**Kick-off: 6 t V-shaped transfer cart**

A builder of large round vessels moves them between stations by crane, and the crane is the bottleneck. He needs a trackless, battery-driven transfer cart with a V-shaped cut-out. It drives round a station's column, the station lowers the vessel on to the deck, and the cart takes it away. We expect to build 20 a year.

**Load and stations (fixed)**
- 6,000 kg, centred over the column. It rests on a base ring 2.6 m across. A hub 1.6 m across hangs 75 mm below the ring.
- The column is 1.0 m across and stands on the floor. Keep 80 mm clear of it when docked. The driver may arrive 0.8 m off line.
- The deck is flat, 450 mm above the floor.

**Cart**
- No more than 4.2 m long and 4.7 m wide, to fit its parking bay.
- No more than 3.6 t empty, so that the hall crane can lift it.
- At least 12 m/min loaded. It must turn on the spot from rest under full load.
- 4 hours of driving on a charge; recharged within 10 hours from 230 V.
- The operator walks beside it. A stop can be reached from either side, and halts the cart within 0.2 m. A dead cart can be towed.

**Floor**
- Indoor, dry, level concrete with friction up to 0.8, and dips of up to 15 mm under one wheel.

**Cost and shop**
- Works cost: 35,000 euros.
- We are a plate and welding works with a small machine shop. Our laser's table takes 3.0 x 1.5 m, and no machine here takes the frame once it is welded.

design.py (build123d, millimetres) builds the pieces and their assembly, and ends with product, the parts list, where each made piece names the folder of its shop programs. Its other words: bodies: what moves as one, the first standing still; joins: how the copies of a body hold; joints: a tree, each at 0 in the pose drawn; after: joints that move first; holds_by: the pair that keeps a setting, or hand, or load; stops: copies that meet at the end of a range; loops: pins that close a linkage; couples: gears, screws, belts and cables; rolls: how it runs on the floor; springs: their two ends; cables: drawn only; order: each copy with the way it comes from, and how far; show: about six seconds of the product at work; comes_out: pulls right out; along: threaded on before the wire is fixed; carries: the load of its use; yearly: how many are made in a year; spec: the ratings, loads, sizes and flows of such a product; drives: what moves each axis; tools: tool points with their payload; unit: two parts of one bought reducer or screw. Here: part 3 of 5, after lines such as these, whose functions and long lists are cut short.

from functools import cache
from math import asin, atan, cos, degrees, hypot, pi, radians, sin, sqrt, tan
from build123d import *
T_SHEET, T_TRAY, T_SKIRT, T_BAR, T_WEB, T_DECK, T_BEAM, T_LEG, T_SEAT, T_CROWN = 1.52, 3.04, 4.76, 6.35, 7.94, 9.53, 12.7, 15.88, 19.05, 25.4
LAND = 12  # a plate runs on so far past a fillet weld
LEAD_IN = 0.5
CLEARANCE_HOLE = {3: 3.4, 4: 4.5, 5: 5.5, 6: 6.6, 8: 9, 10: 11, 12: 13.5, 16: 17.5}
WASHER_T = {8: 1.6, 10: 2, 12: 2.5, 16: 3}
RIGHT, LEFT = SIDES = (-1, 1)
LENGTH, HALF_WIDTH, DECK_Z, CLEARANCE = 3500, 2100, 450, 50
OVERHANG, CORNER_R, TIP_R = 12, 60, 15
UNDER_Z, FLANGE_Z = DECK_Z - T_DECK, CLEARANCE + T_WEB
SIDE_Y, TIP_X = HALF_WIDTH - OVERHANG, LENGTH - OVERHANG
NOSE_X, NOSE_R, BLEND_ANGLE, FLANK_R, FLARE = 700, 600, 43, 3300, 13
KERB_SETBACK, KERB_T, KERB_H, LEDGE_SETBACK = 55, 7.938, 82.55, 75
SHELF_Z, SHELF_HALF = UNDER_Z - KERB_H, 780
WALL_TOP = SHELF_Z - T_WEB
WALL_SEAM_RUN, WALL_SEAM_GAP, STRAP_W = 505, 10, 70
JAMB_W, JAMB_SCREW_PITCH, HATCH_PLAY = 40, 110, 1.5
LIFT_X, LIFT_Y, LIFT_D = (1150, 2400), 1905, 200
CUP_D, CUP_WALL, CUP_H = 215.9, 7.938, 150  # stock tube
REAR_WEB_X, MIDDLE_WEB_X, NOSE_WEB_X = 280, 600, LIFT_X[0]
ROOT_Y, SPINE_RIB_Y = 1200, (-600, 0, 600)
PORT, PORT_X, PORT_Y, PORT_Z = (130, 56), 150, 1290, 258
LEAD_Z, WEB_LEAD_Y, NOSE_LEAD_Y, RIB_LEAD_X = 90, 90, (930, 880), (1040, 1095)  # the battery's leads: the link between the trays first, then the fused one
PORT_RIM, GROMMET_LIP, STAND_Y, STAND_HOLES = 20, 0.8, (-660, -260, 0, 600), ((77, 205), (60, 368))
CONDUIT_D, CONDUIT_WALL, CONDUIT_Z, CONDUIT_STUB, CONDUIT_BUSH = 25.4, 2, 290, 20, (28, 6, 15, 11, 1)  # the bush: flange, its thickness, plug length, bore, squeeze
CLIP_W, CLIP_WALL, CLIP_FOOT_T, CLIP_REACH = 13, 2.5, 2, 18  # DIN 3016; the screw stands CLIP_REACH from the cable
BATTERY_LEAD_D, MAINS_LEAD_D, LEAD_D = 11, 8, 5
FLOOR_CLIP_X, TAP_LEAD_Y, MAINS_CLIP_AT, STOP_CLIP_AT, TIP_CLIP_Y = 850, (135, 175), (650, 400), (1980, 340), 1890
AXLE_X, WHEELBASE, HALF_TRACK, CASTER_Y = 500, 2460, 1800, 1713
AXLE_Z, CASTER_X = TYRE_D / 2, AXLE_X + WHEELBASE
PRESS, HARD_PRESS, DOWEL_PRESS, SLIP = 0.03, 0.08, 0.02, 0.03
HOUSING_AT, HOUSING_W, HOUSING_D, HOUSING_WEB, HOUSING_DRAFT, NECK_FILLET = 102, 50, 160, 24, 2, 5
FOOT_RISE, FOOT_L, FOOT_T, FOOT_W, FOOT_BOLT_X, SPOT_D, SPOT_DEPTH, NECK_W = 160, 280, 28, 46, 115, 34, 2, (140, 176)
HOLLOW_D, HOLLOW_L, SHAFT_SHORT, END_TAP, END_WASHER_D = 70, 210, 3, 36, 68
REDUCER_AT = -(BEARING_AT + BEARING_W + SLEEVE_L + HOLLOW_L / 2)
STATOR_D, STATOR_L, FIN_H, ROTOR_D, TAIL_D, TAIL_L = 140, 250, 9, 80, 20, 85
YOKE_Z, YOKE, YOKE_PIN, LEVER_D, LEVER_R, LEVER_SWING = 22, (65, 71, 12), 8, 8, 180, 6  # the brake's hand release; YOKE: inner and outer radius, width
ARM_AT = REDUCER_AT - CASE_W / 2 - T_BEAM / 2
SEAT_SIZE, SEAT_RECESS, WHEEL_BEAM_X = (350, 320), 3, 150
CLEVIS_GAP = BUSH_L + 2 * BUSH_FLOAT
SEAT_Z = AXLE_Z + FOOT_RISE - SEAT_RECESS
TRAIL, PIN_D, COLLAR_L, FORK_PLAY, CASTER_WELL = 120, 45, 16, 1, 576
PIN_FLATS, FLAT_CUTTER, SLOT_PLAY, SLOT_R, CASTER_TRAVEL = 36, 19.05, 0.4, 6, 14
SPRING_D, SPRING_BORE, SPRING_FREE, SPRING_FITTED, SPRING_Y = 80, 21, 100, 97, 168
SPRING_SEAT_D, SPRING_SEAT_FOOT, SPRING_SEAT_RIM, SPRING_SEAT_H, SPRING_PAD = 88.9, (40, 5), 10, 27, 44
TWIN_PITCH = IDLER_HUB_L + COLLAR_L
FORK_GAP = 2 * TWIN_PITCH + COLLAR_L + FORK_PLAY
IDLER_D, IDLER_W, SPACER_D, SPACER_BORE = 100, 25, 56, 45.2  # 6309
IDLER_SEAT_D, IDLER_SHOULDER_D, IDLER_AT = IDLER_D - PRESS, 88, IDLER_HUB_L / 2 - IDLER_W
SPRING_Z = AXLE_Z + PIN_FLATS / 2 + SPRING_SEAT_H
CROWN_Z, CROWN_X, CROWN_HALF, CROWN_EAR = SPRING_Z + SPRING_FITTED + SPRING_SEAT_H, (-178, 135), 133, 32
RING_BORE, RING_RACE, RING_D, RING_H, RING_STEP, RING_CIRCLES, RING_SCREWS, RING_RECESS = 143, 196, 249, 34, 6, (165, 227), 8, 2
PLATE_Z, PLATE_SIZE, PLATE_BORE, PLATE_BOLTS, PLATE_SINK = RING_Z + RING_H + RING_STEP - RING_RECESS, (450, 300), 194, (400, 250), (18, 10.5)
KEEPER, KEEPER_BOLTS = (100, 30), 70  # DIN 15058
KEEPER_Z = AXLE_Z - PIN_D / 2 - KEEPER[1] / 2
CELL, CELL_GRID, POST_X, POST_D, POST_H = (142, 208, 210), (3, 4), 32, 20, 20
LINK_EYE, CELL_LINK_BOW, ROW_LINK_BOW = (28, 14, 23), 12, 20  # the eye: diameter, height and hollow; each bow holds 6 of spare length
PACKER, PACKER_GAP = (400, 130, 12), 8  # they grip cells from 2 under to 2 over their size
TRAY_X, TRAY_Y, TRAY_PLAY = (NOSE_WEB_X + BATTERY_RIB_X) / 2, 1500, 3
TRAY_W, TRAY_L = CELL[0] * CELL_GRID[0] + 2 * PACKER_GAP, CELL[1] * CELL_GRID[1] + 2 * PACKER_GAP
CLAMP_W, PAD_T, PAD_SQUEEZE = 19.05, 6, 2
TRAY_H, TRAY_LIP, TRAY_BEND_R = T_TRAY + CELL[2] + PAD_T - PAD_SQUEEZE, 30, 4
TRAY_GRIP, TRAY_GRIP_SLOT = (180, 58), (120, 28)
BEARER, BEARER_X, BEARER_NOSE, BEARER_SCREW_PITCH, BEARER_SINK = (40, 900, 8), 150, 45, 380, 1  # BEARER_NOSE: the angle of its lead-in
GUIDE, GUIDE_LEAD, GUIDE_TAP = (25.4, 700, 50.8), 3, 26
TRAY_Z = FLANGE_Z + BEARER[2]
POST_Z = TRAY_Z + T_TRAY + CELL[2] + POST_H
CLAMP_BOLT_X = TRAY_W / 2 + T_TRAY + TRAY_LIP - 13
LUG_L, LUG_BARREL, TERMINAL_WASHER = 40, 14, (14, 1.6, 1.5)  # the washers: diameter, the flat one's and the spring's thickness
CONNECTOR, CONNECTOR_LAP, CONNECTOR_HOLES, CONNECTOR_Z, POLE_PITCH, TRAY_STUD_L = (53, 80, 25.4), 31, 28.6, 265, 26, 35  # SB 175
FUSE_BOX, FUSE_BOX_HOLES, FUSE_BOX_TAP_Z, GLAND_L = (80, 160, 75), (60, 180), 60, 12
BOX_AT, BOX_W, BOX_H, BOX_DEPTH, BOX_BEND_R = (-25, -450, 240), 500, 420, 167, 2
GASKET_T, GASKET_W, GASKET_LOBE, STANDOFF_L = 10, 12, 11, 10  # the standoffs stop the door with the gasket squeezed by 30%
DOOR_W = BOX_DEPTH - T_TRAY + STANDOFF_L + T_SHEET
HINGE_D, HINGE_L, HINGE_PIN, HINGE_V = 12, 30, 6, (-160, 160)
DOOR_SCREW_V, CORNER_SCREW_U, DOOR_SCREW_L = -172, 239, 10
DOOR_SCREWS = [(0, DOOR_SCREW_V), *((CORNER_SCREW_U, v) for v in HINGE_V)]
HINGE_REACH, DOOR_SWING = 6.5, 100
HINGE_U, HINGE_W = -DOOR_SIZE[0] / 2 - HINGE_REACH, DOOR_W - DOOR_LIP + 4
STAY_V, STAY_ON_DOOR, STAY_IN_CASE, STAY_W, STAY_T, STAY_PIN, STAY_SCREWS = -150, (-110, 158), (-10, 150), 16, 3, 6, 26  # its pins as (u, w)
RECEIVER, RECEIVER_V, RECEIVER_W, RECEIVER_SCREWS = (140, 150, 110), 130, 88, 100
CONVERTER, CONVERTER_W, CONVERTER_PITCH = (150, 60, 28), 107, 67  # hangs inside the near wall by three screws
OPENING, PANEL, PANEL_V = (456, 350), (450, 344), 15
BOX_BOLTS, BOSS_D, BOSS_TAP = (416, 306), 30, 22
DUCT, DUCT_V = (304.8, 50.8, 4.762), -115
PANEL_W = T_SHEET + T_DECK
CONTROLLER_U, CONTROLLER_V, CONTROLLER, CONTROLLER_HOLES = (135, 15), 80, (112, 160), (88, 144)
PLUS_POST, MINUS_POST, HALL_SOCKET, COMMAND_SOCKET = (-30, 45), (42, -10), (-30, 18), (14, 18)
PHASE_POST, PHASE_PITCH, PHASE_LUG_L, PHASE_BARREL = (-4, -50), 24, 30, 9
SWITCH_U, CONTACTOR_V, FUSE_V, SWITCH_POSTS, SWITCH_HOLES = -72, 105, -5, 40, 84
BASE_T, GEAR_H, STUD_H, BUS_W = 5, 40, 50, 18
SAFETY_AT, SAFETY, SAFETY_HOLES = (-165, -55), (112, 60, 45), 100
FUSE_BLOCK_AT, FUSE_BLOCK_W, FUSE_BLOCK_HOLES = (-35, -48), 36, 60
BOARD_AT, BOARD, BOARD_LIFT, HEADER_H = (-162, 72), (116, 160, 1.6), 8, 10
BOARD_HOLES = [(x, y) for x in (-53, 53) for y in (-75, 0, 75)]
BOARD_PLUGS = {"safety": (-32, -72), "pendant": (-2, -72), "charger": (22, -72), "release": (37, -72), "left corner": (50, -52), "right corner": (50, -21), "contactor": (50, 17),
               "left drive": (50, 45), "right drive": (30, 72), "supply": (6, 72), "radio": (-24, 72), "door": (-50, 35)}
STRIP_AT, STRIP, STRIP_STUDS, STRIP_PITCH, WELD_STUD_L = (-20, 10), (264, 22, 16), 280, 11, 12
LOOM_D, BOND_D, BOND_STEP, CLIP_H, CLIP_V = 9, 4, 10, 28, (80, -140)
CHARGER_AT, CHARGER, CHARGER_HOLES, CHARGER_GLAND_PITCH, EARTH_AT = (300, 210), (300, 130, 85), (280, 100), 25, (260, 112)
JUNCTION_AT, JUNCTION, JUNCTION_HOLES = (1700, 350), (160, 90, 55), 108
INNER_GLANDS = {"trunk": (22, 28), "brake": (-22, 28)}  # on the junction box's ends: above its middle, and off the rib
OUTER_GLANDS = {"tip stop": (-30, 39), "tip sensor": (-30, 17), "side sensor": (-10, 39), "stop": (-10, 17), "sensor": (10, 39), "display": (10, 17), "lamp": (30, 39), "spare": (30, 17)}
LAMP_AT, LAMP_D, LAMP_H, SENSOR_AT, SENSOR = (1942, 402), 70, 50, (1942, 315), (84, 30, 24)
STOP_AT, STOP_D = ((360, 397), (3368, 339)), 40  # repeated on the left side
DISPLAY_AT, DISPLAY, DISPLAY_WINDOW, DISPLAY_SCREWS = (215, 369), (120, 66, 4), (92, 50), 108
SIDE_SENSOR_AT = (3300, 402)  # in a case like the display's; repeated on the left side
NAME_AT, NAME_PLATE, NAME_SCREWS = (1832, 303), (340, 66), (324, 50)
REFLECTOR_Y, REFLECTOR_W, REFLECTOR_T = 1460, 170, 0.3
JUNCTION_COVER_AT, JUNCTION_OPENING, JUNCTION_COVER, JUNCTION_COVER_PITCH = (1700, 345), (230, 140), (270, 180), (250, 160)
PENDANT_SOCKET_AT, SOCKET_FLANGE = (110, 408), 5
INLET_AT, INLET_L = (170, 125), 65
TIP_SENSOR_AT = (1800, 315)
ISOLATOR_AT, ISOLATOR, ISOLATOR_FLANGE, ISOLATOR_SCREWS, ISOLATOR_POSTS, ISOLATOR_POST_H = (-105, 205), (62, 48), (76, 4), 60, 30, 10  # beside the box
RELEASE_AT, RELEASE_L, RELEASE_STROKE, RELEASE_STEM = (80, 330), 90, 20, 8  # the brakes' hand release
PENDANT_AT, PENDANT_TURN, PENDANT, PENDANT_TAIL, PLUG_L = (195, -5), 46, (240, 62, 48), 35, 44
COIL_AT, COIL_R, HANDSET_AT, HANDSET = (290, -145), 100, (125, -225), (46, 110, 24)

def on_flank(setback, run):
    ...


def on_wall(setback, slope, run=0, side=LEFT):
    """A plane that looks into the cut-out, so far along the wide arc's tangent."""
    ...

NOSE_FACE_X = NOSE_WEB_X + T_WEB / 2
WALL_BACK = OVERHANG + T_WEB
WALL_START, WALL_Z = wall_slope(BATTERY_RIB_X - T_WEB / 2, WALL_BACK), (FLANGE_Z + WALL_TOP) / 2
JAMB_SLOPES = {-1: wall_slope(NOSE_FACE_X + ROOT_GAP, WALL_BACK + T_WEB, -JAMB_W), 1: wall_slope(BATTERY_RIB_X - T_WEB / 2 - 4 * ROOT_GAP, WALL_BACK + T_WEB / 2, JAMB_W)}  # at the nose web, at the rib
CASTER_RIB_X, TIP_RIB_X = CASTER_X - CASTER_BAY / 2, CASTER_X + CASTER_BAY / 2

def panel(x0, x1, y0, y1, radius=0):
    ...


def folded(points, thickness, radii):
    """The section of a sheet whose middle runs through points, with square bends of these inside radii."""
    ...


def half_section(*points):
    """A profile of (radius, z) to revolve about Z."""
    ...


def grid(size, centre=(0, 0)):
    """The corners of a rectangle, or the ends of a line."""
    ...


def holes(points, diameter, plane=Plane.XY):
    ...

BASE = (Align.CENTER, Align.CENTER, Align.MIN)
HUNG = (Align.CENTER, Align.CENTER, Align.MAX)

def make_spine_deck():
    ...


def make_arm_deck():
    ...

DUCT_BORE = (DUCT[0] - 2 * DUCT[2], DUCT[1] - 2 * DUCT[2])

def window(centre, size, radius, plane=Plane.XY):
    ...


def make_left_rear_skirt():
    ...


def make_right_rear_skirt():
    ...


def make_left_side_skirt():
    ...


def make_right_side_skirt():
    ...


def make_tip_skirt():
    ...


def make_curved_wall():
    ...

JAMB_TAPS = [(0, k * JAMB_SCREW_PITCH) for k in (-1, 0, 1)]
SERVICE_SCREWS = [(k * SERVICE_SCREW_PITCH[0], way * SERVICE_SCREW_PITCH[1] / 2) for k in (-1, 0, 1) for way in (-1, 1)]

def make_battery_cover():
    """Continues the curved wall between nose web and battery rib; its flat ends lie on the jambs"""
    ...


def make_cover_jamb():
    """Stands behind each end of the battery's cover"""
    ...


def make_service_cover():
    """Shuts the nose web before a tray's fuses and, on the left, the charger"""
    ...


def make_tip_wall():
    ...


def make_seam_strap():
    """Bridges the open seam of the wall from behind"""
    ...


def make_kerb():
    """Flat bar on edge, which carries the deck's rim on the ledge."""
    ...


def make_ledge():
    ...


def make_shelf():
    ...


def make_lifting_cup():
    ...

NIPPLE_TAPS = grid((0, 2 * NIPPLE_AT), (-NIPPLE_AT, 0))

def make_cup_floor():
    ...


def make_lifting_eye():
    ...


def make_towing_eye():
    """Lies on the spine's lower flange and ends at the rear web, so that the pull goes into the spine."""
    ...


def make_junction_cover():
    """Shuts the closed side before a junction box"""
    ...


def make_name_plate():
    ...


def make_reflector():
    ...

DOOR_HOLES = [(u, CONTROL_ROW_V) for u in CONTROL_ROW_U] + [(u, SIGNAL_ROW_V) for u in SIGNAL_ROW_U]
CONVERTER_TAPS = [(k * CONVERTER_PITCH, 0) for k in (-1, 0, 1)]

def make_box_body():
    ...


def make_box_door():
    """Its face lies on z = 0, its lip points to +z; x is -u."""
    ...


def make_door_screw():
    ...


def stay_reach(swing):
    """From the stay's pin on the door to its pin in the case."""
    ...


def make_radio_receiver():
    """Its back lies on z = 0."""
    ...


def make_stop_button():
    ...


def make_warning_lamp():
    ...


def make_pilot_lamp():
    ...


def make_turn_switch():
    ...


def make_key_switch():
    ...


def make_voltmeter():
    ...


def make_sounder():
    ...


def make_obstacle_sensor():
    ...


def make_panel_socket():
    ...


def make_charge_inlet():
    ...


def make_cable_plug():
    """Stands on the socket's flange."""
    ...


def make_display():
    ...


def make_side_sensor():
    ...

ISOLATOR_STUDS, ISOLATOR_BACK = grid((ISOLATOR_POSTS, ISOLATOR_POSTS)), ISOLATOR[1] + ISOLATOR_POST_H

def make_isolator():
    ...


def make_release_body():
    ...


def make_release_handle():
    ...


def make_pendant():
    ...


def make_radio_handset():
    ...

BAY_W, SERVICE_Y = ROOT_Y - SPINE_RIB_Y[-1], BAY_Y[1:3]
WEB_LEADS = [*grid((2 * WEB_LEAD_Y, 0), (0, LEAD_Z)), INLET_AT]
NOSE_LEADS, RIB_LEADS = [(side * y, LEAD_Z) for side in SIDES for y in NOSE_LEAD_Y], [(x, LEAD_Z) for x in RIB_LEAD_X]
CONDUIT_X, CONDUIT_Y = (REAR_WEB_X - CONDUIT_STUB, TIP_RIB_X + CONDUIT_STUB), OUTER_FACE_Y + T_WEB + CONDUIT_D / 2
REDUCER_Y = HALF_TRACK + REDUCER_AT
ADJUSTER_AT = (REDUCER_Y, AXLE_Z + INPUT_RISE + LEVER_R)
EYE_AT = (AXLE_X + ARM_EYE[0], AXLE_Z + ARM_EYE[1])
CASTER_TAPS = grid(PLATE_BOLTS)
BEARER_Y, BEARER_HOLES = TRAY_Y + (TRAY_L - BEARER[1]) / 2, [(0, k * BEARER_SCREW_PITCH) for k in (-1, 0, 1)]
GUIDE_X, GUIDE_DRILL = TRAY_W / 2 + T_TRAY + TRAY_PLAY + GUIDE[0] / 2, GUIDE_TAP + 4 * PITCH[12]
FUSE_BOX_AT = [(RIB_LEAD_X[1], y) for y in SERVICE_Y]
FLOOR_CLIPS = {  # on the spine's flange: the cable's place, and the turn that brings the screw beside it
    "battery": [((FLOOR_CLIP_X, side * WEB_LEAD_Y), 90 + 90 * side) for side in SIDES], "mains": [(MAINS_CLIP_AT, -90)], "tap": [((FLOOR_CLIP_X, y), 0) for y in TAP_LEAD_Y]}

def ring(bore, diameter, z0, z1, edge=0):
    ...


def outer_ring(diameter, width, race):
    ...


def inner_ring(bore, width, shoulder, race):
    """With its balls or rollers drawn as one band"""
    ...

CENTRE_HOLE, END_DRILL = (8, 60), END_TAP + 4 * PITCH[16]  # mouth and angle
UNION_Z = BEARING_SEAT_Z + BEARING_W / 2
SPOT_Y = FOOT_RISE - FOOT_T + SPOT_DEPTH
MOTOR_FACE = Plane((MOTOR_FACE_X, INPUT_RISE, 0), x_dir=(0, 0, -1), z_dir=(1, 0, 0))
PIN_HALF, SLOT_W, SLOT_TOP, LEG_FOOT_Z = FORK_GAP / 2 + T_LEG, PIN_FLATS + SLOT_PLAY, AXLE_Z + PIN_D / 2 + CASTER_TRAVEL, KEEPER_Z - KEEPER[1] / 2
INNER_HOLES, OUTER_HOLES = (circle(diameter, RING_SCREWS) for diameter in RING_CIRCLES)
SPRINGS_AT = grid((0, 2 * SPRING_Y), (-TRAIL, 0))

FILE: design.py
def make_caster_shim():
    """Left out or doubled, it brings the four wheels into one plane after welding."""
    with BuildPart() as shim:
        with BuildSketch():
            RectangleRounded(*PLATE_SIZE, 2 * LAND)
            Circle(PLATE_BORE / 2, mode=Mode.SUBTRACT)
            add(holes(CASTER_TAPS, CLEARANCE_HOLE[16]), mode=Mode.SUBTRACT)
        extrude(amount=-T_SHEET)
    return shim.part


def make_slewing_inner_ring():
    with BuildPart() as inner:
        add(ring(RING_BORE, RING_RACE, 0, RING_H, LEAD_IN))
        add(ring(RING_RACE - 2, RING_RACE + 10, RING_H / 2 - 3, RING_H / 2 + 9))  # the row of balls as one band
        extrude(holes(INNER_HOLES, CLEARANCE_HOLE[10]), RING_H, mode=Mode.SUBTRACT)
    return inner.part


def make_slewing_outer_ring():
    with BuildPart() as outer:
        add(ring(RING_RACE + 0.2, RING_D, RING_STEP, RING_STEP + RING_H, LEAD_IN))
        add(ring(RING_RACE - 2, RING_RACE + 10.1, RING_H / 2 - 3.05, RING_H / 2 + 9.05), mode=Mode.SUBTRACT)
        extrude(holes(OUTER_HOLES, 10), RING_STEP + RING_H, mode=Mode.SUBTRACT)
    return outer.part


PIN_END, PIN_CHAMFER, PIN_CENTRE = SPRING_Y + SPRING_PAD / 2, 2, 5
FLAT_START, PAD_START = (FORK_GAP - FORK_PLAY) / 2, PIN_END - SPRING_PAD


def make_caster_axle():
    """Its top is at +x."""
    with BuildPart() as axle:
        Cylinder((PIN_D - SLIP) / 2, 2 * PIN_END)
        chamfer(axle.edges().filter_by(GeomType.CIRCLE), PIN_CHAMFER)
        with Locations((0, 0, PIN_END)):  # centre hole
            Cone(0, PIN_CENTRE / 2, PIN_CENTRE / 2 / tan(radians(CENTRE_HOLE[1] / 2)), align=HUNG, mode=Mode.SUBTRACT)
        with BuildSketch(Plane.YZ):  # flats that slide in the legs, with the cutter's run-out
            with GridLocations(PIN_FLATS + FLAT_CUTTER, FLAT_START + PIN_END, 2, 2):
                SlotCenterToCenter(PIN_END - FLAT_START, FLAT_CUTTER, rotation=90)
        extrude(amount=PIN_D, both=True, mode=Mode.SUBTRACT)
        with Locations(*((PIN_FLATS / 2, 0, way * SPRING_Y) for way in (-1, 1))):  # pads for the springs' seats
            Box(PIN_D, PIN_D, SPRING_PAD, align=(Align.MIN, Align.CENTER, Align.CENTER), mode=Mode.SUBTRACT)
        extrude(holes(grid((0, 2 * SPRING_Y)), 12, Plane.YZ), PIN_D, both=True, mode=Mode.SUBTRACT)
    return axle.part


def make_axle_keeper():
    """Bridges the slot under the axle, as its rebound stop."""
    with BuildPart() as keeper:
        with BuildSketch():
            RectangleRounded(*KEEPER, 4)
            add(holes(grid((KEEPER_BOLTS, 0)), CLEARANCE_HOLE[10]), mode=Mode.SUBTRACT)
        extrude(amount=T_WEB)
    return keeper.part


def make_axle_collar():
    with BuildPart() as collar:
        add(ring(SPACER_BORE, SPACER_D, 0, COLLAR_L, LEAD_IN))
    return collar.part


def make_axle_spacer():
    with BuildPart() as spacer:
        add(ring(SPACER_BORE, SPACER_D, 0, 2 * IDLER_AT, LEAD_IN))
    return spacer.part


def make_ball_outer_ring():
    return outer_ring(IDLER_D, IDLER_W, IDLER_D - 14)


def make_ball_inner_ring():
    return inner_ring(PIN_D, IDLER_W, PIN_D + 16, IDLER_D - 14)


# ---------------------------------------------------------------- battery

TRAY_TOP = TRAY_H - T_TRAY / 2
TRAY_PATH = [(way * x, z) for way, half in ((-1, 1), (1, -1)) for x, z in
             [(TRAY_W / 2 + T_TRAY + TRAY_LIP, TRAY_TOP), ((TRAY_W + T_TRAY) / 2, TRAY_TOP), ((TRAY_W + T_TRAY) / 2, T_TRAY / 2)][::half]]
TRAY_HALF, TRAY_FACE_Y = TRAY_W / 2 + T_TRAY + TRAY_LIP, TRAY_Y - TRAY_L / 2 - T_BAR
CLAMP_HOLES, CLAMP_SCREWS = grid((2 * CLAMP_BOLT_X, 0)), grid((2 * CLAMP_BOLT_X, 2 * CELL[1]))
FRONT_HOLES = grid((2 * GUIDE_X, 0), (0, GUIDE[2] / 2 - BEARER[2]))


def make_battery_tray():
    with BuildPart() as tray:
        with BuildSketch(Plane.XZ):
            add(folded(TRAY_PATH, T_TRAY, [TRAY_BEND_R] * 4))
        extrude(amount=TRAY_L / 2, both=True)
        extrude(holes(CLAMP_SCREWS, CLEARANCE_HOLE[8], Plane.XY.offset(TRAY_H)), -T_TRAY, mode=Mode.SUBTRACT)
    return tray.part


def make_tray_end():
    with BuildPart() as end:
        extrude(panel(-TRAY_W / 2 - T_TRAY, TRAY_W / 2 + T_TRAY, 0, TRAY_H, TRAY_BEND_R), T_TRAY / 2, both=True)
    return end.part


def make_tray_front():
    """Carries the socket, and a grip for hand or hook above the cells."""
    with BuildPart() as front:
        with BuildSketch() as outline:
            add(panel(-TRAY_HALF, TRAY_HALF, 0, TRAY_H))
            add(panel(-TRAY_GRIP[0] / 2, TRAY_GRIP[0] / 2, 0, TRAY_H + TRAY_GRIP[1]))
            fillet(outline.vertices(), TRAY_BEND_R)
            with Locations((0, TRAY_H + (TRAY_GRIP[1] - TRAY_BEND_R) / 2)):
                SlotOverall(*TRAY_GRIP_SLOT, mode=Mode.SUBTRACT)
            add(holes(FRONT_HOLES, CLEARANCE_HOLE[12]), mode=Mode.SUBTRACT)
        extrude(amount=T_BAR / 2, both=True)
    return front.part


def make_cell_packer():
    with BuildPart() as packer:
        Box(*PACKER, align=BASE)
    return packer.part


def strap(spots, width, screw):
    """A flat bar along x with round ends and a hole at each spot."""
    with BuildSketch() as outline:
        SlotCenterPoint(((spots[0] + spots[-1]) / 2, 0), (spots[-1], 0), width)
        add(holes([(x, 0) for x in spots], CLEARANCE_HOLE[screw]), mode=Mode.SUBTRACT)
    return outline.sketch


def make_clamp_bar():
    with BuildPart() as bar:
        Box(2 * (CLAMP_BOLT_X + LAND), CLAMP_W, T_BEAM, align=BASE)
        extrude(holes(CLAMP_HOLES, CLEARANCE_HOLE[8]), T_BEAM, mode=Mode.SUBTRACT)
    return bar.part


def make_clamp_pad():
    with BuildPart() as pad:
        Box(CELL[0] * CELL_GRID[0], CLAMP_W, PAD_T, align=HUNG)
    return pad.part


def make_cell():
    with BuildPart() as cell:
        Box(*CELL, align=BASE)
        chamfer(cell.edges().filter_by(Axis.Z) + cell.edges().group_by(Axis.Z)[0], 5)
        lid = Plane.XY.offset(CELL[2])
        extrude(holes([(0, 0)], 28, lid), 14)  # valve
        extrude(holes(grid((2 * POST_X, 0)), POST_D, lid), POST_H)
        extrude(holes(grid((2 * POST_X, 0)), 10, lid.offset(POST_H)), -POST_H + 2, mode=Mode.SUBTRACT)
    return cell.part


def flexible_link(pitch, bow):
    """A bow of cable between two insulated eyes, along x."""
    diameter, height, hollow = LINK_EYE
    eyes, end = grid((pitch, 0)), pitch / 2 - POST_D / 2
    with BuildPart() as link:
        with BuildLine(Plane.XZ) as path:
            ThreePointArc((-end, height / 2), (0, height / 2 + bow), (end, height / 2))
        with BuildSketch(Plane(path.line @ 0, z_dir=path.line % 0)):
            Circle(BATTERY_LEAD_D / 2)
        sweep()
        extrude(holes(eyes, diameter), height)
        extrude(holes(eyes, hollow, Plane.XY.offset(T_TRAY)), 2 * height, mode=Mode.SUBTRACT)
        extrude(holes(eyes, CLEARANCE_HOLE[10]), T_TRAY, mode=Mode.SUBTRACT)
    return link.part


def make_cell_link():
    return flexible_link(CELL[0] - 2 * POST_X, CELL_LINK_BOW)


def make_row_link():
    return flexible_link(CELL[1], ROW_LINK_BOW)


def make_post_bolt():
    """Its captive spring washer lies on z = 0, under an insulated head."""
    with BuildPart() as bolt:
        Cylinder(5, 20 - WASHER_T[10], align=HUNG)
        Cylinder(10, WASHER_T[10], align=BASE)
        extrude(holes([(0, 0)], LINK_EYE[2] - 1, Plane.XY.offset(WASHER_T[10])), 10)
        with BuildSketch(Plane.XY.offset(WASHER_T[10] + 10)):
            RegularPolygon(8, 6, major_radius=False)
        extrude(amount=7)
    return bolt.part


def make_tray_fuse():
    """A closed case; the tray's lead comes in at +y, and the battery's and the charger's leave at -y."""
    width, length, height = FUSE_BOX
    with BuildPart() as case:
        add(screwed_unit((width, FUSE_BOX_HOLES[1] + 20), FUSE_BOX, grid(FUSE_BOX_HOLES), 6))
        extrude(holes([(0, LEAD_Z - FLANGE_Z)], 22, Plane.XZ), length / 2 + GLAND_L, both=True)
        extrude(holes([(0, FUSE_BOX_TAP_Z)], 14, Plane.XZ), length / 2 + GLAND_L)
    return case.part


CONNECTOR_STUDS = grid((0, CONNECTOR_HOLES), (0, (CONNECTOR_LAP - CONNECTOR[1]) / 2))


def connector_tongue(grip=0):
    with BuildPart() as tongue:
        with BuildSketch(Plane.XZ.offset(CONNECTOR[1])):
            add(window((0, CONNECTOR[2] / 2), (CONNECTOR[0] - 6 + grip, CONNECTOR[2] - 6 + grip), 3))
            add(panel(-2, 2, 0, CONNECTOR[2] / 3), mode=Mode.SUBTRACT)  # key
        extrude(amount=-CONNECTOR_LAP)
    return tongue.part


def make_battery_socket():
    """Its back lies on z = 0, and its leads leave at y = 0."""
    with BuildPart() as socket:
        extrude(panel(-CONNECTOR[0] / 2, CONNECTOR[0] / 2, -CONNECTOR[1], 0), CONNECTOR[2])
        fillet(socket.edges().filter_by(Axis.Y), 4)
        add(connector_tongue(), mode=Mode.SUBTRACT)
        extrude(holes(CONNECTOR_STUDS, CLEARANCE_HOLE[6]), CONNECTOR[2], mode=Mode.SUBTRACT)
    return socket.part


def make_battery_plug():
    with BuildPart() as plug:
        extrude(panel(-CONNECTOR[0] / 2, CONNECTOR[0] / 2, CONNECTOR_LAP - 2 * CONNECTOR[1], -CONNECTOR[1]), CONNECTOR[2])
        fillet(plug.edges().filter_by(Axis.Y), 4)
        add(connector_tongue(HARD_PRESS))
    return plug.part


def lug(screw, barrel=LUG_BARREL, thickness=T_TRAY, length=LUG_L):
    """Tubular cable lug; its barrel points to -x."""
    with BuildPart() as body:
        with BuildSketch():
            Circle(screw + 1)
            add(panel(-length / 2, 0, -barrel / 2 + 1, barrel / 2 - 1))
            Circle(screw / 2 + 0.25, mode=Mode.SUBTRACT)
        extrude(amount=thickness)
        extrude(holes([(0, barrel / 2 + 0.1)], barrel, Plane.YZ.offset(-length)), length / 2 + 4)
    return body.part


def make_battery_lug():
    return lug(10)


def make_box_lug():
    return lug(6)


def make_phase_lug():
    return lug(6, PHASE_BARREL, length=PHASE_LUG_L)


def make_earth_lug():
    return lug(6, 6, T_SHEET)


def make_wire_lug():
    return lug(6, 7, T_SHEET, PHASE_LUG_L)

def make_lug_boot():
    """Snaps over a box lug's barrel, and hoods its bolt."""
    bore, wall, head_r, skirt = LUG_BARREL / 2, 2, 9, ISOLATOR_POST_H / 2
    with BuildPart() as boot:
        with BuildSketch(Plane.XY.offset(-skirt)):
            Circle(head_r + wall)
            add(panel(-LUG_L - wall, 0, -bore - wall, bore + wall))
        extrude(amount=skirt + LUG_BARREL + wall)
        extrude(holes([(0, 0)], 2 * head_r, Plane.XY.offset(-skirt)), skirt + LUG_BARREL, mode=Mode.SUBTRACT)
        with BuildSketch(Plane.YZ):
            add(holes([(0, bore + 0.1)], LUG_BARREL))
            add(panel(0.5 - bore, bore - 0.5, -skirt, bore))
        extrude(amount=-LUG_L - wall, mode=Mode.SUBTRACT)
    return boot.part


# ---------------------------------------------------------------- inside the control box

def shifted(points, by):
    return [(x + by[0], y + by[1]) for x, y in points]


CONTROLLER_AT = [(u, CONTROLLER_V) for u in CONTROLLER_U]
SWITCH_AT = [(SWITCH_U, CONTACTOR_V), (SWITCH_U, FUSE_V)]
SWITCH_SCREWS, SWITCH_STUDS = (grid((0, pitch)) for pitch in (SWITCH_HOLES, SWITCH_POSTS))
GEAR_TAPS = [p for at in CONTROLLER_AT for p in grid(CONTROLLER_HOLES, at)] + [p for at in SWITCH_AT for p in shifted(SWITCH_SCREWS, at)] + grid((SAFETY_HOLES, 0), SAFETY_AT)
GEAR_TAPS += grid((0, FUSE_BLOCK_HOLES), FUSE_BLOCK_AT)
BOARD_TAPS = shifted(BOARD_HOLES, BOARD_AT)
CONTACTOR_IN, CONTACTOR_OUT = shifted(SWITCH_STUDS, SWITCH_AT[0])
FUSE_IN, FUSE_OUT = shifted(SWITCH_STUDS, SWITCH_AT[1])
PLUS_STUDS, MINUS_STUDS = [CONTACTOR_OUT, *shifted(CONTROLLER_AT[::-1], PLUS_POST)], shifted(CONTROLLER_AT[::-1], MINUS_POST)
PHASE_POSTS = shifted([(k * PHASE_PITCH, 0) for k in (-1, 0, 1)], PHASE_POST)
PHASE_STUDS = [stud for at in CONTROLLER_AT for stud in shifted(PHASE_POSTS, at)]
CLINCH_HOLE = 8.7


def make_box_frame():
    """The rim on which the door's gasket seals."""
    with BuildPart() as frame:
        with BuildSketch():
            Rectangle(BOX_W - 2 * T_SHEET, BOX_H - 2 * T_SHEET)
            add(window((0, PANEL_V), OPENING, 8), mode=Mode.SUBTRACT)
            add(holes(DOOR_SCREWS, CLINCH_HOLE), mode=Mode.SUBTRACT)
        extrude(amount=-T_TRAY)
    return frame.part


def make_door_gasket():
    width, height = BOX_W - 4 * T_SHEET, BOX_H - 4 * T_SHEET
    with BuildPart() as gasket:
        with BuildSketch():
            RectangleRounded(width, height, GASKET_W / 2)
            RectangleRounded(width - 2 * GASKET_W, height - 2 * GASKET_W, GASKET_W / 2, mode=Mode.SUBTRACT)
            add(panel(-GASKET_LOBE, GASKET_LOBE, -height / 2, DOOR_SCREW_V + GASKET_LOBE, GASKET_W / 2))  # a lobe seals round each screw
            for u, v in DOOR_SCREWS[1:]:
                add(panel(u - GASKET_LOBE, width / 2, v - GASKET_LOBE, v + GASKET_LOBE, GASKET_W / 2))
            add(holes(DOOR_SCREWS, CLINCH_HOLE), mode=Mode.SUBTRACT)
        extrude(amount=-GASKET_T)
    return gasket.part


def make_door_standoff():
    return ring(6, CLINCH_HOLE, 0, STANDOFF_L)


def make_mounting_plate():
    """Spreads the controllers' heat into the box's back."""
    with BuildPart() as plate:
        with BuildSketch():
            add(window((0, PANEL_V), PANEL, 10))
            add(window((0, DUCT_V), DUCT_BORE, DUCT[2]), mode=Mode.SUBTRACT)
            add(holes(grid(BOX_BOLTS, (0, PANEL_V)), CLEARANCE_HOLE[10]), mode=Mode.SUBTRACT)
            add(holes(GEAR_TAPS, 5), mode=Mode.SUBTRACT)
            add(holes(BOARD_TAPS, 3), mode=Mode.SUBTRACT)
        extrude(amount=T_DECK)
    return plate.part


def screwed_unit(base, body, screws, size, studs=()):
    """A bought case on a base with screw holes, and with M6 power posts."""
    with BuildPart() as unit:
        with BuildSketch():
            RectangleRounded(*base, 4)
            add(holes(screws, CLEARANCE_HOLE[size]), mode=Mode.SUBTRACT)
        extrude(amount=BASE_T)
        with BuildSketch(Plane.XY.offset(BASE_T)):
            RectangleRounded(*body[:2], 5)
        extrude(amount=body[2] - BASE_T)
        chamfer(unit.edges().group_by(Axis.Z)[-1], 2)
        if studs:
            extrude(holes(studs, 16, Plane.XY.offset(body[2])), STUD_H - body[2])
            extrude(holes(studs, 6, Plane.XY.offset(STUD_H)), -12, mode=Mode.SUBTRACT)
    return unit.part


def make_motor_controller():
    with BuildPart() as controller:
        add(screwed_unit(CONTROLLER, (CONTROLLER[0], CONTROLLER[1] - 30, GEAR_H + 5), grid(CONTROLLER_HOLES), 5, [PLUS_POST, MINUS_POST, *PHASE_POSTS]))
        with BuildSketch(Plane.XY.offset(GEAR_H)):
            add(holes([HALL_SOCKET], 12))
            add(window(COMMAND_SOCKET, (22, 12), 1))
        extrude(amount=STUD_H - GEAR_H)
    return controller.part


def make_contactor():
    return screwed_unit((44, SWITCH_HOLES + 14), (44, SWITCH_HOLES - 16, GEAR_H), SWITCH_SCREWS, 5, SWITCH_STUDS)


def make_main_fuse():
    return screwed_unit((30, SWITCH_HOLES + 14), (30, SWITCH_HOLES - 16, GEAR_H), SWITCH_SCREWS, 5, SWITCH_STUDS)


def make_fuse_block():
    return screwed_unit((FUSE_BLOCK_W, FUSE_BLOCK_HOLES + 14), (FUSE_BLOCK_W, FUSE_BLOCK_HOLES - 14, GEAR_H), grid((0, FUSE_BLOCK_HOLES)), 5)


def make_safety_relay():
    return screwed_unit(SAFETY[:2], (SAFETY[0] - 26, *SAFETY[1:]), grid((SAFETY_HOLES, 0)), 5)


def make_converter():
    """Its base lies on z = 0."""
    with BuildPart() as converter:
        Box(*CONVERTER, align=BASE)
        chamfer(converter.edges().group_by(Axis.Z)[-1], 2)
        extrude(holes(CONVERTER_TAPS, 4), 8, mode=Mode.SUBTRACT)
    return converter.part


CHARGER_HALF, CHARGER_GLANDS = CHARGER[0] / 2 - 20 + GLAND_L, [(k * CHARGER_GLAND_PITCH, CHARGER[2] / 2) for k in (-1, 0, 1)]


def make_charger():
    """Interlock, plus and minus leave at -x; the mains comes in at +x."""
    with BuildPart() as charger:
        add(screwed_unit(CHARGER[:2], (CHARGER[0] - 40, *CHARGER[1:]), grid(CHARGER_HOLES), 6))
        with Locations((0, 0, CHARGER[2])), GridLocations(0, 12, 1, 9):  # cooling fins
            Box(CHARGER[0], 7, 12, align=HUNG, mode=Mode.SUBTRACT)
        extrude(holes(CHARGER_GLANDS, 14, Plane.YZ), -CHARGER_HALF)
        extrude(holes(CHARGER_GLANDS[1:2], 18, Plane.YZ), CHARGER_HALF)
    return charger.part


def make_junction_box():
    """Its outer end is at +x."""
    with BuildPart() as box:
        add(screwed_unit((JUNCTION[0], JUNCTION_HOLES + 18), JUNCTION, grid((0, JUNCTION_HOLES)), 6))
        for glands, diameter, way in ((OUTER_GLANDS.values(), 14, 1), (INNER_GLANDS.values(), 20, -1)):
            extrude(holes(glands, diameter, Plane.YZ), way * (JUNCTION[0] / 2 + GLAND_L))
    return box.part


def make_terminal_strip():
    with BuildPart() as strip:
        add(screwed_unit((STRIP_STUDS + 14, STRIP[1]), STRIP, grid((STRIP_STUDS, 0)), 6))
        with Locations((0, 0, STRIP[2])), GridLocations(STRIP_PITCH, 0, STRIP[0] // STRIP_PITCH - 1, 1):
            Box(1, STRIP[1], 4, align=HUNG, mode=Mode.SUBTRACT)
    return strip.part


def make_loom_clip():
    """The loom and the bonding lead run along y."""
    with BuildPart() as clip:
        Box(20, 20, 2, align=BASE)
        with BuildSketch(Plane.XZ):
            add(panel(-2, 2, 0, CLIP_H))
            for height, diameter in ((CLIP_H, LOOM_D), (CLIP_H + BOND_STEP, BOND_D)):
                with Locations((0, height)):
                    Circle(diameter / 2 + 2)
                    Circle(diameter / 2 + 0.1, mode=Mode.SUBTRACT)
        extrude(amount=4, both=True)
    return clip.part


def weld_stud(length):
    with BuildPart() as stud:  # ISO 13918, M5
        Cylinder(3.25, 1, align=BASE)
        Cylinder(2.5, length, align=BASE)
    return stud.part


def make_plus_bar():
    with BuildPart() as bar:
        extrude(strap([u for u, _ in PLUS_STUDS], BUS_W, 6), T_TRAY)
    return bar.part


def make_minus_bar():
    with BuildPart() as bar:
        extrude(strap([u for u, _ in MINUS_STUDS], BUS_W, 6), T_TRAY)
    return bar.part


def make_fuse_bar():
    with BuildPart() as bar:
        extrude(strap((0, CONTACTOR_IN[1] - FUSE_OUT[1]), BUS_W, 6), T_TRAY)
    return bar.part


def make_relay_board():
    with BuildPart() as board:
        with BuildSketch():
            Rectangle(*BOARD[:2])
            add(holes(BOARD_HOLES, 3.2), mode=Mode.SUBTRACT)
        extrude(amount=BOARD[2])
    return board.part


def make_board_spacer():
    return ring(3.2, 6, 0, BOARD_LIFT)


def make_hinge_pin():
    """Lower half of a weld-on hinge."""
    with BuildPart() as half:
        revolve(half_section((0, -HINGE_L), (HINGE_D / 2 - 2, -HINGE_L), (HINGE_D / 2, 2 - HINGE_L), (HINGE_D / 2, 0), (HINGE_PIN / 2 - 0.05, 0),
                             (HINGE_PIN / 2 - 0.05, 15), (HINGE_PIN / 2 - 0.6, 16), (0, 16)), Axis.Z)
        extrude(panel(0, -HINGE_U - BOX_W / 2, 4.5, HINGE_D / 2 + 2), 2 - HINGE_L)
        extrude(panel(-1, 3, 0, HINGE_D / 2 + 2), 2 - HINGE_L)
    return half.part


def make_hinge_socket():
    with BuildPart() as half:
        revolve(half_section((HINGE_PIN / 2, 0), (HINGE_D / 2, 0), (HINGE_D / 2, HINGE_L - 2), (HINGE_D / 2 - 2, HINGE_L), (0, HINGE_L), (0, 18), (HINGE_PIN / 2, 18)), Axis.Z)
        extrude(panel(HINGE_PIN / 2 + 0.5, HINGE_REACH, -10, 3), HINGE_L - 2)
    return half.part


# ---------------------------------------------------------------- standard parts

def hex_bolt(size, length):
    flats, height = {6: (10, 4), 8: (13, 5.3), 10: (16, 6.4), 12: (18, 7.5), 16: (24, 10)}[size]  # ISO 4017
    with BuildPart() as bolt:
        with BuildSketch():
            RegularPolygon(flats / 2, 6, major_radius=False)
        extrude(amount=height)
        Cylinder(size / 2, length, align=HUNG)
    return bolt.part


def cap_screw(size, length):
    head, key = {3: (5.5, 2.5), 5: (8.5, 4), 6: (10, 5), 8: (13, 6), 10: (16, 8), 12: (18, 10)}[size]  # ISO 4762
    with BuildPart() as screw:
        Cylinder(head / 2, size, align=BASE)
        Cylinder(size / 2, length, align=HUNG)
        with BuildSketch(Plane.XY.offset(size)):
            RegularPolygon(key / 2, 6, major_radius=False)
        extrude(amount=-size / 2, mode=Mode.SUBTRACT)
    return screw.part


def button_screw(size, length):
    r, height = {4: (3.8, 2.2), 6: (5.25, 3.3), 8: (7, 4.4)}[size]  # ISO 7380
    with BuildPart() as screw:
        revolve(half_section((0, -length), (size / 2, -length), (size / 2, 0), (r, 0), (r, 0.4), (0.8 * r, 0.6 * height), (0.4 * r, height), (0, height)), Axis.Z)
    return screw.part


def sunk_screw(size, length):
    r = 1.12 * size  # ISO 10642
    with BuildPart() as screw:
        revolve(half_section((0, -length), (size / 2, -length), (size / 2, size / 2 - r), (r, 0), (0, 0)), Axis.Z)
    return screw.part


TERMINAL_STACK = sum(TERMINAL_WASHER[1:])


def terminal_bolt(length):
    """M6, with a flat washer and a conical spring washer rolled captive under its head; the flat one lies on z = 0."""
    diameter, flat, _ = TERMINAL_WASHER
    with BuildPart() as bolt:
        revolve(half_section((0, 0), (diameter / 2, 0), (diameter / 2, flat + 1), (5, TERMINAL_STACK), (0, TERMINAL_STACK)), Axis.Z)
        with Locations((0, 0, TERMINAL_STACK)):
            add(hex_bolt(6, length))
    return bolt.part


def washer(size):
    return ring(*{8: (8.4, 16), 10: (10.5, 20), 12: (13, 24), 16: (17, 30)}[size], 0, WASHER_T[size])  # ISO 7089


def dowel(diameter, length):
    with BuildPart() as pin:  # ISO 2338, m6
        Cylinder((diameter + DOWEL_PRESS) / 2, length, align=BASE)
        chamfer(pin.edges().filter_by(GeomType.CIRCLE), diameter / 10)
    return pin.part


def lock_nut(size):
    flats, height, overall = {5: (8, 4.7, 6.2), 8: (13, 6.8, 9.2), 12: (18, 10.8, 14.4)}[size]  # ISO 7040
    with BuildPart() as nut:
        with BuildSketch():
            RegularPolygon(flats / 2, 6, major_radius=False)
        extrude(amount=height)
        Cylinder(flats / 2 - 0.5, overall, align=BASE)
        Cylinder(size / 2, overall, align=BASE, mode=Mode.SUBTRACT)
    return nut.part


# ---------------------------------------------------------------- places

def level(z, side=LEFT):
    """For a plate drawn in plan on the left; the right one is the same plate turned over."""
    return Location((0, 0, z), (0 if side == LEFT else 180, 0, 0))


def across(x, side=LEFT, y=0, z=0):
    """For a plate drawn as (y, z)."""
    return Plane((x, side * y, z), x_dir=(0, side, 0), z_dir=(side, 0, 0)).location


def along(y, x=0, z=0):
    """For a plate drawn as (x, z)."""
    return Plane((x, y, z), x_dir=(1, 0, 0), z_dir=(0, -1, 0)).location


def flank(setback, run, side):
    x, y = on_flank(setback, run)
    return Location((x, side * y, 0), (0, 0, side * FLARE)) * along(0)


def rear_face(y, z):
    return across(OVERHANG, RIGHT, -y, z)


def side_face(x, z, side=RIGHT):
    return Plane((x, side * SIDE_Y, z), x_dir=(-side, 0, 0), z_dir=(0, side, 0)).location


BOX = across(BOX_AT[0], RIGHT, -BOX_AT[1], BOX_AT[2])
OVER = Rot(0, 180, 0)
DOOR = BOX * Pos(0, 0, DOOR_W)
ON_DOOR = [DOOR * Pos(*at) for at in DOOR_HOLES]
STRIP_PLACE = DOOR * Pos(*STRIP_AT, -T_SHEET) * OVER
LOOM_U = (BOARD_AT[0] + BOARD_PLUGS["door"][0], T_SHEET + CLIP_H - BOX_W / 2)  # on the door, in the case
LOOM_W = (DOOR_W - T_SHEET - CLIP_H, BOX_DEPTH - 35)
CLIPS = [DOOR * Pos(LOOM_U[0], CLIP_V[0], -T_SHEET) * OVER, BOX * Location((T_SHEET - BOX_W / 2, CLIP_V[1], LOOM_W[1]), (0, 90, 0))]
RECEIVER_PLACE = BOX * Plane((-BOX_W / 2, RECEIVER_V, RECEIVER_W), x_dir=(0, 1, 0), z_dir=(-1, 0, 0)).location
JAMBS = [Pos(0, 0, WALL_Z) * on_wall(WALL_BACK, slope, way * JAMB_W / 2, side).location for side in SIDES for way, slope in JAMB_SLOPES.items()]
SERVICE_COVERS = [across(NOSE_FACE_X, LEFT, y, WALL_Z) for y in SERVICE_Y]
CUPS = [Pos(x, side * LIFT_Y, UNDER_Z - CUP_H) for side in SIDES for x in LIFT_X]
LAMPS = [rear_face(side * LAMP_AT[0], LAMP_AT[1]) for side in SIDES]
SENSORS = [rear_face(side * SENSOR_AT[0], SENSOR_AT[1]) for side in SIDES] + [across(TIP_X, LEFT, side * TIP_SENSOR_AT[0], TIP_SENSOR_AT[1]) for side in SIDES]
STOPS = [side_face(*at, side) for side in SIDES for at in STOP_AT]
DISPLAY_PLACE, SIDE_SENSORS = side_face(*DISPLAY_AT), [side_face(*SIDE_SENSOR_AT, side) for side in SIDES]
PENDANT_SOCKET, INLET, ISOLATOR_PLACE, RELEASE = (rear_face(*at) for at in (PENDANT_SOCKET_AT, INLET_AT, ISOLATOR_AT, RELEASE_AT))
PENDANT_PLACE = Location((*PENDANT_AT, DECK_Z), (0, 0, PENDANT_TURN))
NAME_PLACE = side_face(*NAME_AT)
JUNCTION_COVERS = [rear_face(side * JUNCTION_COVER_AT[0], JUNCTION_COVER_AT[1]) for side in SIDES]
HINGES = [BOX * Plane((HINGE_U, v, HINGE_W), x_dir=(1, 0, 0), z_dir=(0, 1, 0)).location for v in HINGE_V]
CONVERTER_PLACE = BOX * Plane((BOX_W / 2 - T_SHEET, 0, CONVERTER_W), x_dir=(0, 1, 0), z_dir=(-1, 0, 0)).location
STAY_SHOE, STAY_FOOT = (BOX * Plane((u, STAY_V, w), x_dir=(1, 0, 0), z_dir=(0, 1, 0)).location for u, w in (STAY_ON_DOOR, STAY_IN_CASE))
STAY_LINK = BOX * Plane((STAY_ON_DOOR[0], STAY_V, STAY_ON_DOOR[1]), x_dir=(stay_reach(0).X, 0, stay_reach(0).Y), z_dir=(0, 1, 0)).location


def within(outer, inner):
    return [a * b for a in outer for b in inner]


def at(points, z=0, turn=Location()):
    return [Pos(x, y, z) * turn for x, y in points]


def raised(places, by):
    return within(places, [Pos(0, 0, by)])


def behind(places, thickness):
    return within(places, [Pos(0, 0, -thickness) * OVER])


def copies(piece, places):
    return [place * piece for place in places]


def both(place):
    return [place(side) for side in SIDES]


AXLES = both(lambda side: Plane((AXLE_X, side * HALF_TRACK, AXLE_Z), x_dir=(-side, 0, 0), z_dir=(0, side, 0)).location)
HOUSINGS = raised(within(AXLES, [Location(), OVER]), HOUSING_AT)  # outer, inner
COVERS = raised(HOUSINGS, HOUSING_W)
UNIONS, NIPPLES = within(HOUSINGS, [Location((HOUSING_D / 2, 0, UNION_Z), (0, 90, 0))]), within(CUPS[::2], at(NIPPLE_TAPS, T_WEB))
SEAT_WASHERS = within(HOUSINGS, [Location((way * FOOT_BOLT_X, SPOT_Y, HOUSING_W / 2), (90, 0, 0)) for way in (-1, 1)])
REDUCERS = both(lambda side: along(side * REDUCER_Y, AXLE_X, AXLE_Z))
MOTORS = within(REDUCERS, [MOTOR_FACE.location])
LEVERS = raised(MOTORS, STATOR_L + YOKE_Z)
ADJUSTERS = both(lambda side: across(AXLE_X + WHEEL_BEAM_X - T_BEAM / 2, RIGHT, -side * ADJUSTER_AT[0], ADJUSTER_AT[1]))
SEATS = both(lambda side: Pos(AXLE_X, side * HALF_TRACK, SEAT_Z) * OVER)
SHAFT_END = behind(AXLES, HOLLOW_L / 2 - REDUCER_AT)
BUSHES = both(lambda side: Plane((EYE_AT[0], side * (HALF_TRACK + ARM_AT), EYE_AT[1]), z_dir=(0, side, 0)).location)
TORQUE_WASHERS = raised(BUSHES, CLEVIS_GAP / 2 + T_SEAT)
CASTERS = both(lambda side: Pos(CASTER_X, side * CASTER_Y))
PINS = within(CASTERS, [Plane((-TRAIL, 0, AXLE_Z), x_dir=(0, 0, 1), z_dir=(0, 1, 0)).location])
IDLERS = within(PINS, [Pos(0, 0, side * TWIN_PITCH / 2) for side in SIDES])
IDLER_SIDES = within(IDLERS, [Location(), OVER])
KEEPERS = within(CASTERS, [Plane((-TRAIL, side * PIN_HALF, KEEPER_Z), x_dir=(1, 0, 0), z_dir=(0, side, 0)).location for side in SIDES])
SPRINGS = within(CASTERS, at(SPRINGS_AT, SPRING_Z))
LOWER_SEATS, UPPER_SEATS = raised(SPRINGS, -SPRING_SEAT_H), within(CASTERS, at(SPRINGS_AT, CROWN_Z, OVER))
CASTER_WASHERS = within(CASTERS, at(CASTER_TAPS, PLATE_Z, OVER))
TRAYS = both(lambda side: Pos(TRAY_X, side * TRAY_Y, TRAY_Z))
TRAY_FRONTS = both(lambda side: Plane((TRAY_X, side * TRAY_FACE_Y, TRAY_Z), x_dir=(side, 0, 0), z_dir=(0, -side, 0)).location)
TRAY_WASHERS = within(TRAY_FRONTS, at(FRONT_HOLES))
GUIDES = [Plane((TRAY_X + way * GUIDE_X, side * (TRAY_FACE_Y + T_BAR), FLANGE_Z + GUIDE[2] / 2), x_dir=(-way, 0, 0), z_dir=(0, 0, -way * side)).location for side in SIDES for way in (-1, 1)]
BEARERS = [Location((TRAY_X + way * BEARER_X, side * BEARER_Y, FLANGE_Z), (0, 0, 90 - 90 * side)) for side in SIDES for way in (-1, 1)]
PACKERS = within(TRAYS, [Rot(0, 0, turn) * along(reach / 2, x, TRAY_H / 2) for turn, reach, spots in ((0, TRAY_L, [0]), (180, TRAY_L, [0]), (90, TRAY_W, [-CELL[1], CELL[1]]), (270, TRAY_W, [-CELL[1], CELL[1]]))
                         for x in spots])
CELL_X, CELL_Y = ([size * (k - (count - 1) / 2) for k in range(count)] for size, count in zip(CELL, CELL_GRID))
CELLS = [(x, y) for y in CELL_Y for x in CELL_X]
LINK_Z, END_POST_X = POST_Z - TRAY_Z, CELL_X[-1] + POST_X
CELL_JOINTS = [p for y in CELL_Y for p in grid((CELL[0], 0), (0, y))]
CLAMPS = within(TRAYS, at(grid((0, 2 * CELL[1])), TRAY_H))
POLE_X, POLE_Y = [TRAY_X - END_POST_X - step for step in (POLE_PITCH, 0)], TRAY_FACE_Y - CONNECTOR[2] / 2
CONNECTORS = both(lambda side: Plane((sum(POLE_X) / 2, side * TRAY_FACE_Y, CONNECTOR_Z), x_dir=(side, 0, 0), z_dir=(0, -side, 0)).location)
FUSE_BOXES = [Location((*spot, FLANGE_Z), (0, 0, 90 - 90 * side)) for spot, side in zip(FUSE_BOX_AT, SIDES)]
PORTS = [place for side in SIDES for place in (along(side * ROOT_Y, PORT_X, PORT_Z), *(across(x, RIGHT, -side * PORT_Y, PORT_Z) for x in (REAR_WEB_X, MIDDLE_WEB_X)))]
LEAD_HOLES = {  # the plate that each grommet lines
    "Rear web-1": [across(REAR_WEB_X, RIGHT, -y, z) for y, z in WEB_LEADS], "Middle web-1": [across(MIDDLE_WEB_X, RIGHT, -y, z) for y, z in WEB_LEADS],
    "Nose web-1": [across(NOSE_WEB_X, RIGHT, -y, z) for y, z in NOSE_LEADS], **{f"Shelf rib-{k}": [along(y, *hole) for hole in RIB_LEADS] for k, y in enumerate(SPINE_RIB_Y, 1)},
    **{f"Cable stand-{k + 1}": [along(STAND_Y[k], *hole) for hole in STAND_HOLES] for k in (1, 2)}}
CONDUIT_BUSHES = [across(x, way, way * side * CONDUIT_Y, CONDUIT_Z) for side in SIDES for x, way in zip(CONDUIT_X, (-1, 1))]
GEAR = BOX * Pos(0, 0, PANEL_W)
BOX_WASHERS = within([GEAR], at(grid(BOX_BOLTS, (0, PANEL_V))))
FUSE_WAYS = dict(zip(("feed", "key", "converter"), shifted([(0, 14), (-9, -14), (9, -14)], FUSE_BLOCK_AT)))
WIRE_LUGS = [GEAR * Plane((*stud, STUD_H + T_TRAY), x_dir=away, z_dir=(0, 0, 1)).location for stud, away in ((FUSE_OUT, Vector(FUSE_OUT) - Vector(FUSE_WAYS["feed"])), (MINUS_STUDS[1], (0, 1, 0)))]
STUD_LAYERS = [*((stud, T_TRAY) for stud in (*PLUS_STUDS, CONTACTOR_IN, FUSE_IN, *PHASE_STUDS)), (MINUS_STUDS[0], 2 * T_TRAY), *((stud, T_TRAY + T_SHEET) for stud in (FUSE_OUT, MINUS_STUDS[1]))]
ISOLATOR_LUGS = within([ISOLATOR_PLACE * OVER], [Location((*stud, ISOLATOR_BACK), (0, 0, turn)) for stud, turn in zip(ISOLATOR_STUDS, (0, 0, 90, 180))])
WEB_BACK_X, WEB_FRONT_X, TIP_FACE_X = REAR_WEB_X - T_WEB / 2, MIDDLE_WEB_X + T_WEB / 2, TIP_RIB_X + T_WEB / 2
CHARGER_PLACE, EARTH_PLACE = (across(WEB_FRONT_X, LEFT, *spot) for spot in (CHARGER_AT, EARTH_AT))
JUNCTIONS = both(lambda side: Plane((WEB_BACK_X, side * JUNCTION_AT[0], JUNCTION_AT[1]), x_dir=(0, side, 0), z_dir=(-1, 0, 0)).location)
BATTERY_CLIPS, MAINS_CLIPS, TAP_CLIPS = ([Location((*spot, FLANGE_Z), (0, 0, turn)) for spot, turn in clips] for clips in FLOOR_CLIPS.values())
LEAD_CLIPS = [*TAP_CLIPS, *both(lambda side: across(WEB_BACK_X, RIGHT, -side * STOP_CLIP_AT[0], STOP_CLIP_AT[1])), *both(lambda side: across(TIP_FACE_X, LEFT, side * TIP_CLIP_Y, TIP_SENSOR_AT[1]))]
CLIP_SCREWS = within(BATTERY_CLIPS + MAINS_CLIPS + LEAD_CLIPS, [Pos(0, CLIP_REACH, CLIP_FOOT_T)])


if __name__ == "__main__":
    assembly = Compound(children=[
        *copies(make_spine_deck(), both(lambda side: level(DECK_Z - T_DECK / 2, side))),  # Spine deck
        *copies(make_arm_deck(), both(lambda side: level(DECK_Z - T_DECK / 2, side))),  # Arm deck
        Location() * make_right_rear_skirt(),  # Right rear skirt-1
        Location() * make_left_rear_skirt(),  # Left rear skirt-1
        along(T_SKIRT / 2 - SIDE_Y) * make_right_side_skirt(),  # Right side skirt-1
        along(SIDE_Y - T_SKIRT / 2) * make_left_side_skirt(),  # Left side skirt-1
        *copies(make_tip_skirt(), both(lambda side: across(TIP_X - T_SKIRT / 2, side))),  # Tip skirt
        *copies(make_curved_wall(), both(lambda side: level((CLEARANCE + WALL_TOP) / 2, side))),  # Curved wall
        *copies(make_cover_jamb(), JAMBS),  # Cover jamb
        *copies(make_battery_cover(), both(lambda side: level(WALL_Z, side))),  # Battery cover
        *copies(button_screw(8, 16), within(JAMBS, at(JAMB_TAPS, T_WEB))),  # Jamb screw
        *copies(make_service_cover(), SERVICE_COVERS),  # Service cover
        *copies(button_screw(8, 16), within(SERVICE_COVERS, at(SERVICE_SCREWS, T_SKIRT))),  # Service screw
        *copies(make_tip_wall(), both(lambda side: flank(OVERHANG + T_WEB / 2, WALL_SEAM_RUN + WALL_SEAM_GAP, side))),  # Tip wall
        *copies(make_seam_strap(), both(lambda side: flank(WALL_BACK + T_WEB / 2, WALL_SEAM_RUN + WALL_SEAM_GAP / 2, side))),  # Seam strap
        *copies(make_kerb(), both(lambda side: level(UNDER_Z - KERB_H / 2, side))),  # Kerb
        *copies(make_ledge(), both(lambda side: level(SHELF_Z - T_WEB / 2, side))),  # Ledge
        level(SHELF_Z - T_WEB / 2) * make_shelf(),  # Shelf-1
        *copies(make_lifting_cup(), CUPS),  # Lifting cup
        *copies(make_cup_floor(), within(CUPS, [Pos(0, 0, T_WEB / 2)])),  # Cup floor
        *copies(make_lifting_eye(), within(CUPS, [across(0)])),  # Lifting eye
        level(FLANGE_Z + T_SEAT / 2) * make_towing_eye(),  # Towing eye-1

        NAME_PLACE * make_name_plate(),  # Name plate-1
        *copies(make_reflector(), [rear_face(side * REFLECTOR_Y, (CLEARANCE + UNDER_Z) / 2) for side in SIDES]),  # Reflector
        *copies(make_junction_cover(), JUNCTION_COVERS),  # Junction cover
        *copies(button_screw(4, 10), within(JUNCTION_COVERS, at(grid(JUNCTION_COVER_PITCH), T_TRAY))),  # Junction cover screw
        *copies(make_warning_lamp(), LAMPS),  # Warning lamp
        *copies(make_obstacle_sensor(), SENSORS),  # Obstacle sensor
        *copies(make_stop_button(), STOPS + [ON_DOOR[2]]),  # Stop button
        DISPLAY_PLACE * make_display(),  # Display-1
        *copies(make_side_sensor(), SIDE_SENSORS),  # Side sensor
        ISOLATOR_PLACE * make_isolator(),  # Isolator-1
        *copies(button_screw(4, 10), within([ISOLATOR_PLACE], at(grid((ISOLATOR_SCREWS, ISOLATOR_SCREWS)), ISOLATOR_FLANGE[1]))),  # Isolator screw
        *copies(make_box_lug(), ISOLATOR_LUGS),  # Isolator lug
        *copies(terminal_bolt(16), raised(ISOLATOR_LUGS, T_TRAY)),  # Isolator bolt
        *copies(make_lug_boot(), ISOLATOR_LUGS),  # Lug boot
        RELEASE * make_release_body(),  # Release body-1
        RELEASE * make_release_handle(),  # Release handle-1
        PENDANT_SOCKET * make_panel_socket(),  # Pendant socket-1
        PENDANT_SOCKET * Pos(0, 0, SOCKET_FLANGE) * make_cable_plug(),  # Pendant plug-1
        INLET * make_charge_inlet(),  # Charge inlet-1
        INLET * Pos(0, 0, SOCKET_FLANGE) * make_cable_plug(),  # Charge plug-1
        PENDANT_PLACE * make_pendant(),  # Pendant-1
        Pos(*HANDSET_AT, DECK_Z) * make_radio_handset(),  # Radio handset-1
        BOX * make_box_body(),  # Box body-1
        DOOR * OVER * make_box_door(),  # Box door-1
        DOOR * Pos(0, DOOR_SCREW_V) * make_door_screw(),  # Door screw-1
        *copies(button_screw(6, DOOR_SCREW_L), within([DOOR], at(DOOR_SCREWS[1:]))),  # Corner screw
        RECEIVER_PLACE * make_radio_receiver(),  # Radio receiver-1
        ON_DOOR[0] * make_key_switch(),  # Key switch-1
        ON_DOOR[1] * make_pilot_lamp(),  # Fault lamp-1
        ON_DOOR[3] * make_voltmeter(),  # Voltmeter-1
        ON_DOOR[4] * make_turn_switch(),  # Mode selector-1
        ON_DOOR[5] * make_pilot_lamp(),  # Reset button-1
        ON_DOOR[6] * make_sounder(),  # Sounder-1
